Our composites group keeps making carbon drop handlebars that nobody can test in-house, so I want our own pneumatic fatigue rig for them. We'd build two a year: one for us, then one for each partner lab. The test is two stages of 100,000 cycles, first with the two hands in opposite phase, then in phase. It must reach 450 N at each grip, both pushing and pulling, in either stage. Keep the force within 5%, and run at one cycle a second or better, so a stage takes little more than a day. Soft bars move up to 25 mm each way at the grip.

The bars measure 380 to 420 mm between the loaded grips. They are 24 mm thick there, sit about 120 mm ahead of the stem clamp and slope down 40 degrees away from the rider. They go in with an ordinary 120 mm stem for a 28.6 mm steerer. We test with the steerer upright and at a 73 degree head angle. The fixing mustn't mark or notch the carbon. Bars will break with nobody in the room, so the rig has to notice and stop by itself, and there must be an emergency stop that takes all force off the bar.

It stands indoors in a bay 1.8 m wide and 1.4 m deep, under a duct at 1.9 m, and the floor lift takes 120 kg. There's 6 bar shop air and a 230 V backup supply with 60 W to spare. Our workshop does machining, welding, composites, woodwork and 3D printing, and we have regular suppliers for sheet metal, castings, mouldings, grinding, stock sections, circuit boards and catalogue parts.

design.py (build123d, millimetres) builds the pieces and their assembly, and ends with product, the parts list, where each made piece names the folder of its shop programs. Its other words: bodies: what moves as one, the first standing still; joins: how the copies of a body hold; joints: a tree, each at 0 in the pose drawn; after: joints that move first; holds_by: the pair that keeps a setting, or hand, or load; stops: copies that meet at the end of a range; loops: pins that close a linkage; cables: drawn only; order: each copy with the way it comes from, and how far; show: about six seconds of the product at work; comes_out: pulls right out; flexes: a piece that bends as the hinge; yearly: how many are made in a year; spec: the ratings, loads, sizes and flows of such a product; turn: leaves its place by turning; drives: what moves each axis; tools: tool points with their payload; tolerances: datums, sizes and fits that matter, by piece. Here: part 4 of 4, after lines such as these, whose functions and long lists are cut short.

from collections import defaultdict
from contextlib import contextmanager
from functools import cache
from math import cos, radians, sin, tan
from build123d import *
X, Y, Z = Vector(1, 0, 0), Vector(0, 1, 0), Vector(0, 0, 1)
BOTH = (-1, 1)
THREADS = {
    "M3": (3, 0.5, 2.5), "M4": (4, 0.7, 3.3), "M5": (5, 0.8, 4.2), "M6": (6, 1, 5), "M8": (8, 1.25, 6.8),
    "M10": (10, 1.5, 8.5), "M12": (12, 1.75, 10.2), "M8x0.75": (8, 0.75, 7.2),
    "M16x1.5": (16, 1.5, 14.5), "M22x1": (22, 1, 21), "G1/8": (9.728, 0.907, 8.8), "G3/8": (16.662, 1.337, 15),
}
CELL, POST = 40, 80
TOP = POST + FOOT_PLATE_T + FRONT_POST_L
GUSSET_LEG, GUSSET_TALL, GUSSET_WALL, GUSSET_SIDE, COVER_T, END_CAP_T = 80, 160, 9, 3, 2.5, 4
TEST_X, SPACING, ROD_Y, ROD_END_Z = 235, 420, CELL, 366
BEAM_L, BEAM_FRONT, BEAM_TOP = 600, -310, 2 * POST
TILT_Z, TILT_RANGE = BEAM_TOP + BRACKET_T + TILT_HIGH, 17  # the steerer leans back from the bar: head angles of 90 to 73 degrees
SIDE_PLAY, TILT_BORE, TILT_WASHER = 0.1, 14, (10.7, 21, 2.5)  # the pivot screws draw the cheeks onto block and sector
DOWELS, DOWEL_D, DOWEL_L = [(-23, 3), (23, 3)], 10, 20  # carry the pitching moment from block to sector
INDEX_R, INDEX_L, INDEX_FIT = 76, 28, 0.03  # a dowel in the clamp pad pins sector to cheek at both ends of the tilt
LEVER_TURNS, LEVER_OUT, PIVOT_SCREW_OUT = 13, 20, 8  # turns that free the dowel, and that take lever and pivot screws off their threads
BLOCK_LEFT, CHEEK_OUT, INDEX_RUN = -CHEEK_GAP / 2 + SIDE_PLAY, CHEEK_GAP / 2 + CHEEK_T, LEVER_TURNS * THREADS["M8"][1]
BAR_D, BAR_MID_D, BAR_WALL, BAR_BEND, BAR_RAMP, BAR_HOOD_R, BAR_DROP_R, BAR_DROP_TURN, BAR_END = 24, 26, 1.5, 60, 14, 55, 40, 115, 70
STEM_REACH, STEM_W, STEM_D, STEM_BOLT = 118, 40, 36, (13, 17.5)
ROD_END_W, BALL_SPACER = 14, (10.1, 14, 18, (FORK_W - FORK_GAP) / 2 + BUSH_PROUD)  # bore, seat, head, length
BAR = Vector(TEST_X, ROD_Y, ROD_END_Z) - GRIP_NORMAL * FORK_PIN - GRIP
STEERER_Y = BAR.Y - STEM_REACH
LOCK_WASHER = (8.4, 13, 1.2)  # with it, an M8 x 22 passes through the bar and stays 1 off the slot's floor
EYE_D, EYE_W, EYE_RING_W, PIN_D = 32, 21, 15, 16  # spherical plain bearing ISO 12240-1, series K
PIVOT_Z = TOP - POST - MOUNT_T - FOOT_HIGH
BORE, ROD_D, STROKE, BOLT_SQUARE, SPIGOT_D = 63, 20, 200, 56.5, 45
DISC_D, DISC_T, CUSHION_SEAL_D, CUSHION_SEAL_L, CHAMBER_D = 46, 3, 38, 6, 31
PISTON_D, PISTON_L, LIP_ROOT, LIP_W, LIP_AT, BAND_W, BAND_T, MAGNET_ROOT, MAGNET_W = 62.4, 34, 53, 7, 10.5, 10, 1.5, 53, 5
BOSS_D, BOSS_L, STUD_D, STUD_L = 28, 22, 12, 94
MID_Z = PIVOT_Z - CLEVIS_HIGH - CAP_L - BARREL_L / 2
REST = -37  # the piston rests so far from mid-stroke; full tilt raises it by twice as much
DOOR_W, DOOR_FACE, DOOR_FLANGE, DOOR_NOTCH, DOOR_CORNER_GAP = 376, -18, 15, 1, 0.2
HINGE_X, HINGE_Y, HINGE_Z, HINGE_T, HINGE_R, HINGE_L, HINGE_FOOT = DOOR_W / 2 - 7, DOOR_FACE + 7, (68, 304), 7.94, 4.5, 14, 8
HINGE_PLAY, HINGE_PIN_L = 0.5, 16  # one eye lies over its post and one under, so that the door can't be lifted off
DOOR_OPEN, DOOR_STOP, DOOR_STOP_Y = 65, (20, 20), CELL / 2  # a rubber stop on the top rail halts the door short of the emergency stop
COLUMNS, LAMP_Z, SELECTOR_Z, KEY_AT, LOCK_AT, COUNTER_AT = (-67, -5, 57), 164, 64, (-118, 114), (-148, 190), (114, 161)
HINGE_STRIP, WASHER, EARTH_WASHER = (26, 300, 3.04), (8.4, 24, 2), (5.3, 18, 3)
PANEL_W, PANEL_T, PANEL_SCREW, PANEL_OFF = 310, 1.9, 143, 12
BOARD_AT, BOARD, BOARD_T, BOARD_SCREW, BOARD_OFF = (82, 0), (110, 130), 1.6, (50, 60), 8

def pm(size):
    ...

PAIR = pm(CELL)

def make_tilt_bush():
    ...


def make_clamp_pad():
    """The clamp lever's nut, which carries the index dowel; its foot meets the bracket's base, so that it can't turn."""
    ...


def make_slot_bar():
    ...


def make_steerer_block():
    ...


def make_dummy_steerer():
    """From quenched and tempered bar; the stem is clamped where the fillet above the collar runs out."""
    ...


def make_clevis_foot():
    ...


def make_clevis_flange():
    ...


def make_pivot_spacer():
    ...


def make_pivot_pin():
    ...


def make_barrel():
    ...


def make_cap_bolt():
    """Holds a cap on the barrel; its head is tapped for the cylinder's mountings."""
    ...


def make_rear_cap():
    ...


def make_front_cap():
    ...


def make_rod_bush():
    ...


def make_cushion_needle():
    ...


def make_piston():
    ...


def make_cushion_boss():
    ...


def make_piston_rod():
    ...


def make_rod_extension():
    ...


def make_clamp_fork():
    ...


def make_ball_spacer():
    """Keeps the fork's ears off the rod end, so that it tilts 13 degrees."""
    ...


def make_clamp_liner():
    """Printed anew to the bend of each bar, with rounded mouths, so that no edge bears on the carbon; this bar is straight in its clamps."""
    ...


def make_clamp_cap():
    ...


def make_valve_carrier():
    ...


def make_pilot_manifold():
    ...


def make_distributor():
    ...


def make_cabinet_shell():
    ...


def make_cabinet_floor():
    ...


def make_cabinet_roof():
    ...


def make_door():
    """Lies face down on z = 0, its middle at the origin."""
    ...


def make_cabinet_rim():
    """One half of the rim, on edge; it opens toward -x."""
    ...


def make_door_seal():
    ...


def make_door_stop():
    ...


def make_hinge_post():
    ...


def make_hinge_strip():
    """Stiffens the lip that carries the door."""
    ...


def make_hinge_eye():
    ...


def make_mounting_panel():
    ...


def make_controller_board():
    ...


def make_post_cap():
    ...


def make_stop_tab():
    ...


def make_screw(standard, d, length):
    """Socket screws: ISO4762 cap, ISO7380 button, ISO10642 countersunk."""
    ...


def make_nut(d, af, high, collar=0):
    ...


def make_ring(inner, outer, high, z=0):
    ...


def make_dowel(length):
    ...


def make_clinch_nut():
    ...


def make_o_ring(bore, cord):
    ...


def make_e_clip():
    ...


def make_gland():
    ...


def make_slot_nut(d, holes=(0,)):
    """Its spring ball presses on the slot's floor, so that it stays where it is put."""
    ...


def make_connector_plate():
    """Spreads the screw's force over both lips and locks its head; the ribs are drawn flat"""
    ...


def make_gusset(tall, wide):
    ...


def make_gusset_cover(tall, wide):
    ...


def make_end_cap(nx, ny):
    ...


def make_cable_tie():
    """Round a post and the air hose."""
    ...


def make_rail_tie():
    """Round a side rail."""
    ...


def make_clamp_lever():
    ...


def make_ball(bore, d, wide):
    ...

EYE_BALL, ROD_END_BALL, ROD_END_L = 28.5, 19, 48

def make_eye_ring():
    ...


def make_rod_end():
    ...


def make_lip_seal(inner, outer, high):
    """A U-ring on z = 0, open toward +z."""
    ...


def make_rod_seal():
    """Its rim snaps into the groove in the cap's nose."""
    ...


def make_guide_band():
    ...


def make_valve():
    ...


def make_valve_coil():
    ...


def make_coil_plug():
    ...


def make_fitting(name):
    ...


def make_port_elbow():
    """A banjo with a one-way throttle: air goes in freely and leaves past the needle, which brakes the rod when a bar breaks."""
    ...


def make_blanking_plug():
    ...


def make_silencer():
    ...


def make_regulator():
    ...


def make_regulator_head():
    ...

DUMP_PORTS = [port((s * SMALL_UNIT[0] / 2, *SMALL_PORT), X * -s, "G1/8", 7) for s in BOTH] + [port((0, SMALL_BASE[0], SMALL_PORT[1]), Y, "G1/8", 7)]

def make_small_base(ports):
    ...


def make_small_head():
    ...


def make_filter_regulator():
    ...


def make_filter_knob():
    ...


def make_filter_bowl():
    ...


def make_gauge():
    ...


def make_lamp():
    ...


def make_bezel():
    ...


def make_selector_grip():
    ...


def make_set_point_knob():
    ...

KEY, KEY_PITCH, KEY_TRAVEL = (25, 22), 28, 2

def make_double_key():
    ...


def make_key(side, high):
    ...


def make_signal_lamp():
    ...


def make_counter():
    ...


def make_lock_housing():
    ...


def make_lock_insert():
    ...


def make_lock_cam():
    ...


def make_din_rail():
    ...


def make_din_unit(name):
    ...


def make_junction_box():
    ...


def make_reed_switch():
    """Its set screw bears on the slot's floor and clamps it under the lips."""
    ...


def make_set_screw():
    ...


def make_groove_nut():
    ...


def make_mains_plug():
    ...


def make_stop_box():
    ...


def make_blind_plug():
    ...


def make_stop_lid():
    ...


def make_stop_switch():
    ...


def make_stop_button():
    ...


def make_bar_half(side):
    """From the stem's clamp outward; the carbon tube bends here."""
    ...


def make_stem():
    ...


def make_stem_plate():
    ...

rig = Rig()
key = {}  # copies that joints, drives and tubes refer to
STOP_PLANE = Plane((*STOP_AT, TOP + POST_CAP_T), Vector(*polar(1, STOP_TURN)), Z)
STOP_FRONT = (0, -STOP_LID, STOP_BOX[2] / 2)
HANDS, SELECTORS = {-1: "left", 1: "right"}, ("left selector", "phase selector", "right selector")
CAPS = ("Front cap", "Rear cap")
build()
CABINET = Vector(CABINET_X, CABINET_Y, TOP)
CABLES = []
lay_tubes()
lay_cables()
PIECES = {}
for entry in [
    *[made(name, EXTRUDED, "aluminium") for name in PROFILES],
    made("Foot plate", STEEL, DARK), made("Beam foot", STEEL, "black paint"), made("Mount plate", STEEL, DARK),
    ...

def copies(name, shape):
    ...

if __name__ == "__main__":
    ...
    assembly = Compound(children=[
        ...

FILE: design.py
        *copies("Clamp pad", make_clamp_pad()),  # Clamp pad
        *copies("Tilt bush", make_tilt_bush()),  # Tilt bush
        *copies("Ball spacer", make_ball_spacer()),  # Ball spacer
        *copies("Slot bar", make_slot_bar()),  # Slot bar
        *copies("Pivot spacer", make_pivot_spacer()),  # Pivot spacer
        *copies("Steerer block", make_steerer_block()),  # Steerer block
        *copies("Dummy steerer", make_dummy_steerer()),  # Dummy steerer
        *copies("Clevis foot", make_clevis_foot()),  # Clevis foot
        *copies("Clevis flange", make_clevis_flange()),  # Clevis flange
        *copies("Pivot pin", make_pivot_pin()),  # Pivot pin
        *copies("Barrel", make_barrel()),  # Barrel
        *copies("Front cap", make_front_cap()),  # Front cap
        *copies("Rear cap", make_rear_cap()),  # Rear cap
        *copies("Cap bolt", make_cap_bolt()),  # Cap bolt
        *copies("Cushion needle", make_cushion_needle()),  # Cushion needle
        *copies("Rod bush", make_rod_bush()),  # Rod bush
        *copies("Piston", make_piston()),  # Piston
        *copies("Cushion boss", make_cushion_boss()),  # Cushion boss
        *copies("Piston rod", make_piston_rod()),  # Piston rod
        *copies("Rod extension", make_rod_extension()),  # Rod extension
        *copies("Clamp fork", make_clamp_fork()),  # Clamp fork
        *copies("Clamp cap", make_clamp_cap()),  # Clamp cap
        *copies("Clamp liner", make_clamp_liner()),  # Clamp liner
        *copies("Valve carrier", make_valve_carrier()),  # Valve carrier
        *copies("Pilot manifold", make_pilot_manifold()),  # Pilot manifold
        *copies("Distributor", make_distributor()),  # Distributor

        *copies("Cabinet shell", make_cabinet_shell()),  # Cabinet shell
        *copies("Cabinet floor", make_cabinet_floor()),  # Cabinet floor
        *copies("Cabinet roof", make_cabinet_roof()),  # Cabinet roof
        *copies("Cabinet rim", make_cabinet_rim()),  # Cabinet rim
        *copies("Door", make_door()),  # Door
        *copies("Hinge post", make_hinge_post()),  # Hinge post
        *copies("Hinge eye", make_hinge_eye()),  # Hinge eye
        *copies("Hinge strip", make_hinge_strip()),  # Hinge strip
        *copies("Post cap", make_post_cap()),  # Post cap
        *copies("Stop tab", make_stop_tab()),  # Stop tab
        *copies("Mounting panel", make_mounting_panel()),  # Mounting panel
        *copies("Controller board", make_controller_board()),  # Controller board
        *copies("Countersunk screw M8x20", make_screw("ISO10642", 8, 20)),  # Countersunk screw M8x20
        *copies("Cap screw M8x25", make_screw("ISO4762", 8, 25)),  # Cap screw M8x25
        *copies("Cap screw M8x22", make_screw("ISO4762", 8, 22)),  # Cap screw M8x22
        *copies("Cap screw M8x20", make_screw("ISO4762", 8, 20)),  # Cap screw M8x20
        *copies("Button screw M8x16", make_screw("ISO7380", 8, 16)),  # Button screw M8x16
        *copies("Button screw M8x25", make_screw("ISO7380", 8, 25)),  # Button screw M8x25
        *copies("Button screw M8x12", make_screw("ISO7380", 8, 12)),  # Button screw M8x12
        *copies("Button screw M5x12", make_screw("ISO7380", 5, 12)),  # Button screw M5x12
        *copies("Button screw M4x12", make_screw("ISO7380", 4, 12)),  # Button screw M4x12
        *copies("Countersunk screw M4x10", make_screw("ISO10642", 4, 10)),  # Countersunk screw M4x10
        *copies("Cap screw M4x25", make_screw("ISO4762", 4, 25)),  # Cap screw M4x25
        *copies("Cap screw M10x60", make_screw("ISO4762", 10, 60)),  # Cap screw M10x60
        *copies("Button screw M10x30", make_screw("ISO7380", 10, 30)),  # Button screw M10x30
        *copies("Cap screw M5x16", make_screw("ISO4762", 5, 16)),  # Cap screw M5x16
        *copies("Cap screw M5x60", make_screw("ISO4762", 5, 60)),  # Cap screw M5x60
        *copies("Cap screw M5x35", make_screw("ISO4762", 5, 35)),  # Cap screw M5x35
        *copies("Button screw M3x6", make_screw("ISO7380", 3, 6)),  # Button screw M3x6
        *copies("Button screw M4x6", make_screw("ISO7380", 4, 6)),  # Button screw M4x6
        *copies("Button screw M4x10", make_screw("ISO7380", 4, 10)),  # Button screw M4x10
        *copies("Lock nut M12", make_nut(12, 18, 10.8, 3.6)),  # Lock nut M12
        *copies("Thin nut M16x1.5", make_nut(16, 24, 8)),  # Thin nut M16x1.5
        *copies("Thin nut M10", make_nut(10, 16, 5)),  # Thin nut M10
        *copies("Lock nut M10", make_nut(10, 16, 8.4, 3)),  # Lock nut M10
        *copies("Thin nut M24x1.5", make_nut(24, 36, 12)),  # Thin nut M24x1.5
        *copies("Nut M5", make_nut(5, 8, 4.7)),  # Nut M5
        *copies("Thin nut M12x1.5", make_nut(12, 18, 6)),  # Thin nut M12x1.5
        *copies("Retaining clip", make_e_clip()),  # Retaining clip
        *copies("Hinge pin", make_ring(0, 4, HINGE_PIN_L)),  # Hinge pin
        *copies("Sector dowel", make_dowel(DOWEL_L)),  # Sector dowel
        *copies("Index dowel", make_dowel(INDEX_L)),  # Index dowel
        *copies("Clinch nut", make_clinch_nut()),  # Clinch nut
        *copies("Gland", make_gland()),  # Gland
        *copies("Standoff M3x8", make_ring(3, 4.2, BOARD_OFF)),  # Standoff M3x8
        *copies("Standoff M5x12", make_ring(5, 7.1, PANEL_OFF)),  # Standoff M5x12
        *copies("Earth stud", make_ring(0, 5, 12)),  # Earth stud
        *copies("Cap O-ring", make_o_ring(60, 2)),  # Cap O-ring
        *copies("Piston O-ring", make_o_ring(12, 2)),  # Piston O-ring
        *copies("Needle O-ring", make_o_ring(5.5, 1)),  # Needle O-ring
        *copies("Large washer", make_ring(*WASHER)),  # Large washer
        *copies("Lock washer", make_ring(*LOCK_WASHER)),  # Lock washer
        *copies("Pivot washer", make_ring(*TILT_WASHER)),  # Pivot washer
        *copies("Contact washer", make_ring(*EARTH_WASHER)),  # Contact washer
        *copies("Door stud", make_ring(0, 5, 12)),  # Door stud
        *copies("Cable tie", make_cable_tie()),  # Cable tie
        *copies("Rail tie", make_rail_tie()),  # Rail tie
        *copies("Slot nut M8", make_slot_nut(8)),  # Slot nut M8
        *copies("Slot nut M5", make_slot_nut(5)),  # Slot nut M5
        *copies("Double slot nut", make_slot_nut(8, PAIR)),  # Double slot nut
        *copies("Connector plate", make_connector_plate()),  # Connector plate
        *copies("Large gusset", make_gusset(GUSSET_TALL, POST)),  # Large gusset
        *copies("Small gusset", make_gusset(GUSSET_LEG, CELL)),  # Small gusset
        *copies("Large gusset cover", make_gusset_cover(GUSSET_TALL, POST)),  # Large gusset cover
        *copies("Small gusset cover", make_gusset_cover(GUSSET_LEG, CELL)),  # Small gusset cover
        *copies("End cap 80x80", make_end_cap(2, 2)),  # End cap 80x80
        *copies("End cap 40x80", make_end_cap(1, 2)),  # End cap 40x80
        *copies("Clamp lever", make_clamp_lever()),  # Clamp lever
        *copies("Pivot bearing ring", make_eye_ring()),  # Pivot bearing ring
        *copies("Pivot bearing ball", make_ball(PIN_D, EYE_BALL, EYE_W)),  # Pivot bearing ball
        *copies("Rod end", make_rod_end()),  # Rod end
        *copies("Rod end ball", make_ball(10.02, ROD_END_BALL, ROD_END_W)),  # Rod end ball
        *copies("Lip ring", make_lip_seal(LIP_ROOT, BORE + 0.4, LIP_W - 0.3)),  # Lip ring
        *copies("Rod seal", make_rod_seal()),  # Rod seal
        *copies("Cushion seal", make_lip_seal(BOSS_D - 0.8, CUSHION_SEAL_D + 0.9, CUSHION_SEAL_L)),  # Cushion seal
        *copies("Cushion disc", make_ring(CHAMBER_D, DISC_D - 0.1, DISC_T)),  # Cushion disc
        *copies("Guide band", make_guide_band()),  # Guide band
        *copies("Magnet ring", make_ring(MAGNET_ROOT, BORE - 2 * BAND_T - 0.2, MAGNET_W, -MAGNET_W / 2)),  # Magnet ring
        *copies("Reed switch", make_reed_switch()),  # Reed switch
        *copies("Set screw M3x5", make_set_screw()),  # Set screw M3x5
        *copies("Groove nut", make_groove_nut()),  # Groove nut
        *copies("Junction box", make_junction_box()),  # Junction box
        *copies("Valve", make_valve()),  # Valve
        *copies("Valve coil", make_valve_coil()),  # Valve coil
        *copies("Coil plug", make_coil_plug()),  # Coil plug
        *copies("Straight fitting", make_fitting("Straight fitting")),  # Straight fitting
        *copies("Pilot fitting", make_fitting("Pilot fitting")),  # Pilot fitting
        *copies("Inlet fitting", make_fitting("Inlet fitting")),  # Inlet fitting
        *copies("Long elbow", make_fitting("Long elbow")),  # Long elbow
        *copies("Port elbow", make_port_elbow()),  # Port elbow
        *copies("Tee fitting", make_fitting("Tee fitting")),  # Tee fitting
        *copies("Blanking plug", make_blanking_plug()),  # Blanking plug
        *copies("Silencer", make_silencer()),  # Silencer
        *copies("Regulator", make_regulator()),  # Regulator
        *copies("Regulator head", make_regulator_head()),  # Regulator head
        *copies("Dump valve", make_small_base(DUMP_PORTS)),  # Dump valve
        *copies("Dump valve head", make_small_head()),  # Dump valve head
        *copies("Pressure switch", make_small_base(DUMP_PORTS[:1])),  # Pressure switch
        *copies("Pressure switch head", make_small_head()),  # Pressure switch head
        *copies("Filter regulator", make_filter_regulator()),  # Filter regulator
        *copies("Filter knob", make_filter_knob()),  # Filter knob
        *copies("Filter bowl", make_filter_bowl()),  # Filter bowl
        *copies("Gauge", make_gauge()),  # Gauge
        *copies("Lamp", make_lamp()),  # Lamp
        *copies("Potentiometer", make_bezel()),  # Potentiometer
        *copies("Set-point knob", make_set_point_knob()),  # Set-point knob
        *copies("Selector", make_bezel()),  # Selector
        *copies("Selector grip", make_selector_grip()),  # Selector grip
        *copies("Double key", make_double_key()),  # Double key
        *copies("Start key", make_key(-1, 11)),  # Start key
        *copies("Halt key", make_key(1, 13)),  # Halt key
        *copies("Signal lamp", make_signal_lamp()),  # Signal lamp
        *copies("Counter", make_counter()),  # Counter
        *copies("Fixing ring M22", make_ring(22, 29, 6)),  # Fixing ring M22
        *copies("Lamp nut", make_nut(8, 11, 3)),  # Lamp nut
        *copies("Lock housing", make_lock_housing()),  # Lock housing
        *copies("Lock insert", make_lock_insert()),  # Lock insert
        *copies("Lock cam", make_lock_cam()),  # Lock cam
        *copies("Door seal", make_door_seal()),  # Door seal
        *copies("Door stop", make_door_stop()),  # Door stop
        *copies("Mounting rail", make_din_rail()),  # Mounting rail
        *copies("Breaker", make_din_unit("Breaker")),  # Breaker
        *copies("Power supply", make_din_unit("Power supply")),  # Power supply
        *copies("Safety relay", make_din_unit("Safety relay")),  # Safety relay
        *copies("Terminal strip", make_din_unit("Terminal strip")),  # Terminal strip
        *copies("Mains plug", make_mains_plug()),  # Mains plug
        *copies("Stop box", make_stop_box()),  # Stop box
        *copies("Blind plug", make_blind_plug()),  # Blind plug
        *copies("Stop lid", make_stop_lid()),  # Stop lid
        *copies("Stop switch", make_stop_switch()),  # Stop switch
        *copies("Stop button", make_stop_button()),  # Stop button
        *copies("Handlebar left", make_bar_half(-1)),  # Handlebar left
        *copies("Handlebar middle", make_ring(BAR_D - 2 * BAR_WALL, BAR_MID_D, STEM_W, -STEM_W / 2)),  # Handlebar middle
        *copies("Handlebar right", make_bar_half(1)),  # Handlebar right
        *copies("Stem", make_stem()),  # Stem
        *copies("Stem plate", make_stem_plate()),  # Stem plate
    ])

PRESSURE = 0.6  # N/mm2
PUSH, PULL = (round(PRESSURE * 3.1416 / 4 * area, -1) for area in (BORE ** 2, BORE ** 2 - ROD_D ** 2))
TEST_LOAD, SWING = 450, 28
CARRIAGE_RUN = 415  # until the left mount plate nears its gusset
AXES = {s: Vector(TEST_X + s * SPACING / 2, ROD_Y, 0) for s in BOTH}
LOCKED, STRAIGHT = {"steerer tilt": 0, "bracket shift": 0, "beam shift": 0}, {"left bar flex": 0, "right bar flex": 0}
UNPINNED = {"clamp lever": 360 * LEVER_TURNS, "index": INDEX_RUN, "left pivot screw": 180, "right pivot screw": 180}
PLUMB = {f"{hand} pivot.{way}": 0 for hand in HANDS.values() for way in ("tilt", "lean", "turn")}
AIR_WAYS = [(key["distributor", -1][0], key["distributor", 1][2], 5), *[(key["manifold", s], key["pilot feeds", s][0], 2.5) for s in BOTH]]


def just_inside(fitting):
    return rig.where(fitting).from_local_coords((0, 0, 3))


def control(name, kind, at, travel, *unit):
    return {"name": name, "type": kind, "on": "door", "moves": name, "at": CABINET + Vector(at[0], DOOR_FACE, at[1]), "axis": -Y, "range": travel, "holds_by": list(unit)}


product = {
    "name": "Two-cylinder pneumatic fatigue rig for bicycle handlebars",
    "yearly": 2,
    "pieces": PIECES,
    "bodies": dict(rig.bodies),
    "joins": rig.joins,
    # The sector is clamped on the block, centred by a pin in the pivot bore, and both dowel holes are reamed through the pair
    "tolerances": {"together": [["Steerer block", "Sector"]]},
    # Spacing, beam, bracket, tilt and the whole stroke are reached with no handlebar in the clamps
    "joints": [
        {"name": "left spacing", "type": "slide", "on": "frame", "moves": "left carriage", "at": AXES[-1] + Z * (TOP - POST), "axis": X,
         "range": [-CARRIAGE_RUN, 220], "holds_by": [key["mount", -1], "Top rail-1"]},
        {"name": "right spacing", "type": "slide", "on": "frame", "moves": "right carriage", "at": AXES[1] + Z * (TOP - POST), "axis": X,
         "range": [-CARRIAGE_RUN, 2], "holds_by": [key["mount", 1], "Top rail-1"]},
        *[{"name": f"{hand} pivot", "type": "ball", "on": f"{hand} carriage", "moves": f"{hand} cylinder", "at": AXES[s] + Z * PIVOT_Z, "axis": Y if s > 0 else X,
           "range": {"tilt": [-14, 14], "lean": [-14, 14], "turn": [-25, 25]}} for s, hand in HANDS.items()],
        *[{"name": f"{hand} stroke", "type": "slide", "on": f"{hand} cylinder", "moves": f"{hand} rod", "at": AXES[s] + Z * MID_Z, "axis": Z,
           "range": [end - REST for end in pm(STROKE)]} for s, hand in HANDS.items()],
        # The beam slides further than this, but only so far can both cylinders follow it
        {"name": "beam shift", "type": "slide", "on": "frame", "moves": "beam", "at": [TEST_X, ROD_Y, POST], "axis": X,
         "range": [-CARRIAGE_RUN, 2], "after": {"steerer tilt": 0, "bracket shift": 0, **STRAIGHT, **PLUMB}, "holds_by": ["Fixture beam-1", "Base rail-1"]},
        {"name": "bracket shift", "type": "slide", "on": "beam", "moves": "bracket", "at": [TEST_X, STEERER_Y, BEAM_TOP], "axis": Y,
         "range": [-12, 188], "after": {"steerer tilt": 0, **STRAIGHT}, "holds_by": ["Bracket base-1", "Fixture beam-1"]},
        *[{"name": f"{hand} pivot screw", "type": "screw", "on": "steerer", "moves": f"{hand} pivot screw", "at": [TEST_X + s * CHEEK_OUT, STEERER_Y, TILT_Z], "axis": X * s,
           "pitch": THREADS["M10"][1], "range": [0, 360 * PIVOT_SCREW_OUT], "holds_by": [key["pivot washer", s], key["cheek", s]], "comes_out": True} for s, hand in HANDS.items()],
        # Unscrewed and pushed in, the lever takes the pad back and its dowel out of cheek and sector
        {"name": "clamp lever", "type": "screw", "on": "pad", "moves": "lever", "at": rig.where(key["lever"]).origin, "axis": X, "pitch": THREADS["M8"][1],
         "range": [0, 360 * LEVER_OUT], "holds_by": [key["lever"], key["cheek", 1]], "comes_out": True},
        {"name": "index", "type": "slide", "on": "bracket", "moves": "pad", "at": rig.where(key["lever"]).origin, "axis": -X,
         "range": [0, INDEX_RUN], "after": {"clamp lever": UNPINNED["clamp lever"]}, "holds_by": [key["pad"], key["sector"]]},
        {"name": "steerer tilt", "type": "hinge", "on": "bracket", "moves": "steerer", "at": [TEST_X, STEERER_Y, TILT_Z], "axis": X,
         "range": [0, TILT_RANGE], "after": {"bracket shift": 0, **UNPINNED, **STRAIGHT}, "holds_by": [key["sector"], key["index"]]},
        # The bar bends along its whole length
        *[{"name": f"{hand} bar flex", "type": "hinge", "on": "steerer", "moves": f"{hand} bar", "at": BAR + X * (s * STEM_W / 2), "axis": Y,
           "range": [-12, 12], "flexes": f"Handlebar {hand}-1"} for s, hand in HANDS.items()],
        {"name": "door", "type": "hinge", "on": "frame", "moves": "door", "at": CABINET + Vector(HINGE_X, HINGE_Y, HINGE_Z[0]), "axis": Z,
         "range": [0, DOOR_OPEN], "after": {"lock": 90}},
        {"name": "lock", "type": "hinge", "on": "door", "moves": "lock", "at": CABINET + Vector(LOCK_AT[0], DOOR_FACE, LOCK_AT[1]), "axis": -Y,
         "range": [0, 90], "holds_by": ["Lock housing-1", "Lock insert-1"]},
        {"name": "stop button", "type": "slide", "on": "frame", "moves": "stop button", "at": STOP_PLANE.from_local_coords(STOP_FRONT), "axis": STOP_PLANE.y_dir,
         "range": [0, 5], "holds_by": ["Stop switch-1", "Stop button-1"]},
        *[control(name, "hinge", (x, SELECTOR_Z), [0, 90], f"Selector-{k}", f"Selector grip-{k}") for k, (name, x) in enumerate(zip(SELECTORS, COLUMNS), 1)],
        control("set-point knob", "hinge", (COLUMNS[1], LAMP_Z), [-135, 135], "Potentiometer-1", "Set-point knob-1"),
        *[control(f"{name.lower()} key", "slide", KEY_AT, [-KEY_TRAVEL, 0], "Double key-1", f"{name} key-1") for name in ("Start", "Halt")],
        {"name": "filter knob", "type": "hinge", "on": "frame", "moves": "filter knob", "at": rig.where("Filter knob-1").origin, "axis": Z,
         "range": [-720, 720], "holds_by": ["Filter regulator-1", "Filter knob-1"]},
    ],
    "stops": [
        *[{"joint": f"{hand} stroke", "at": end * STROKE / 2 - REST, "between": [key["piston", s], key[cap, "disc", s]]}
          for s, hand in HANDS.items() for end, cap in zip(BOTH, CAPS)],
        *[{"joint": "steerer tilt", "at": at, "between": [key["sector"], key["lever"]]} for at in (0, TILT_RANGE)],
        *[{"joint": f"{hand} pivot screw", "at": 0, "between": [key["pivot washer", s], key["cheek", s]]} for s, hand in HANDS.items()],
        {"joint": "clamp lever", "at": 0, "between": [key["lever"], key["cheek", 1]]},
        {"joint": "index", "at": 0, "between": [key["pad"], key["sector"]]},
        {"joint": "index", "at": INDEX_RUN, "between": [key["lever"], key["cheek", 1]]},
        {"joint": "door", "at": 0, "between": [key["seal"], key["rim"]]},
        {"joint": "door", "at": DOOR_OPEN, "between": ["Door-1", "Door stop-1"]},
    ],
    "loops": [{"between": [f"{hand} rod", f"{hand} bar"], "type": "ball", "at": AXES[s] + Z * ROD_END_Z, "axis": X} for s, hand in HANDS.items()],
    "drives": [{"joint": f"{hand} stroke", "by": [key["barrel", s], key["piston", s]], "rated": PULL, "peak": PUSH, "speed": 500} for s, hand in HANDS.items()],
    "tools": [{"on": f"Rod end-{k + 1}", "at": AXES[s] + Z * ROD_END_Z, "payload_kg": round(TEST_LOAD / 9.81)} for k, s in enumerate(BOTH)],
    "cables": CABLES,
    "order": rig.order(),
    "show": [
        {"move": {"lock": 90}, "seconds": 0.2}, {"move": {"door": 60}, "seconds": 0.6}, {"move": {"door": 0}, "seconds": 0.5}, {"move": {"lock": 0}, "seconds": 0.2},
        {"move": {"start key": -KEY_TRAVEL}, "seconds": 0.1}, {"light": True, "seconds": 0.1}, {"move": {"start key": 0}, "seconds": 0.1},
        *[{"move": {"left stroke": s * SWING, "right stroke": -s * SWING, **LOCKED}, "seconds": 0.35} for s in BOTH * 3],
        {"move": {"phase selector": 90}, "seconds": 0.2},
        *[{"move": {"left stroke": s * SWING, "right stroke": s * SWING, **LOCKED}, "seconds": 0.35} for s in BOTH * 3],
        {"move": {"left stroke": 0, "right stroke": 0, **LOCKED}, "seconds": 0.2},
    ],
    "spec": {"grams": 95000, "volts": 230, "watts": 60,
             "flows": [{"of": "air", "bar": 10 * PRESSURE, "in": just_inside(a), "out": just_inside(b), "bore": bore} for a, b, bore in AIR_WAYS],
             "loads": [*[{"in": key["barrel", s], "bar": 10 * PRESSURE} for s in BOTH],
                       *[{"on": f"Rod extension-{k}", "newtons": TEST_LOAD, "way": [0, 0, -1]} for k in (1, 2)]]},
}
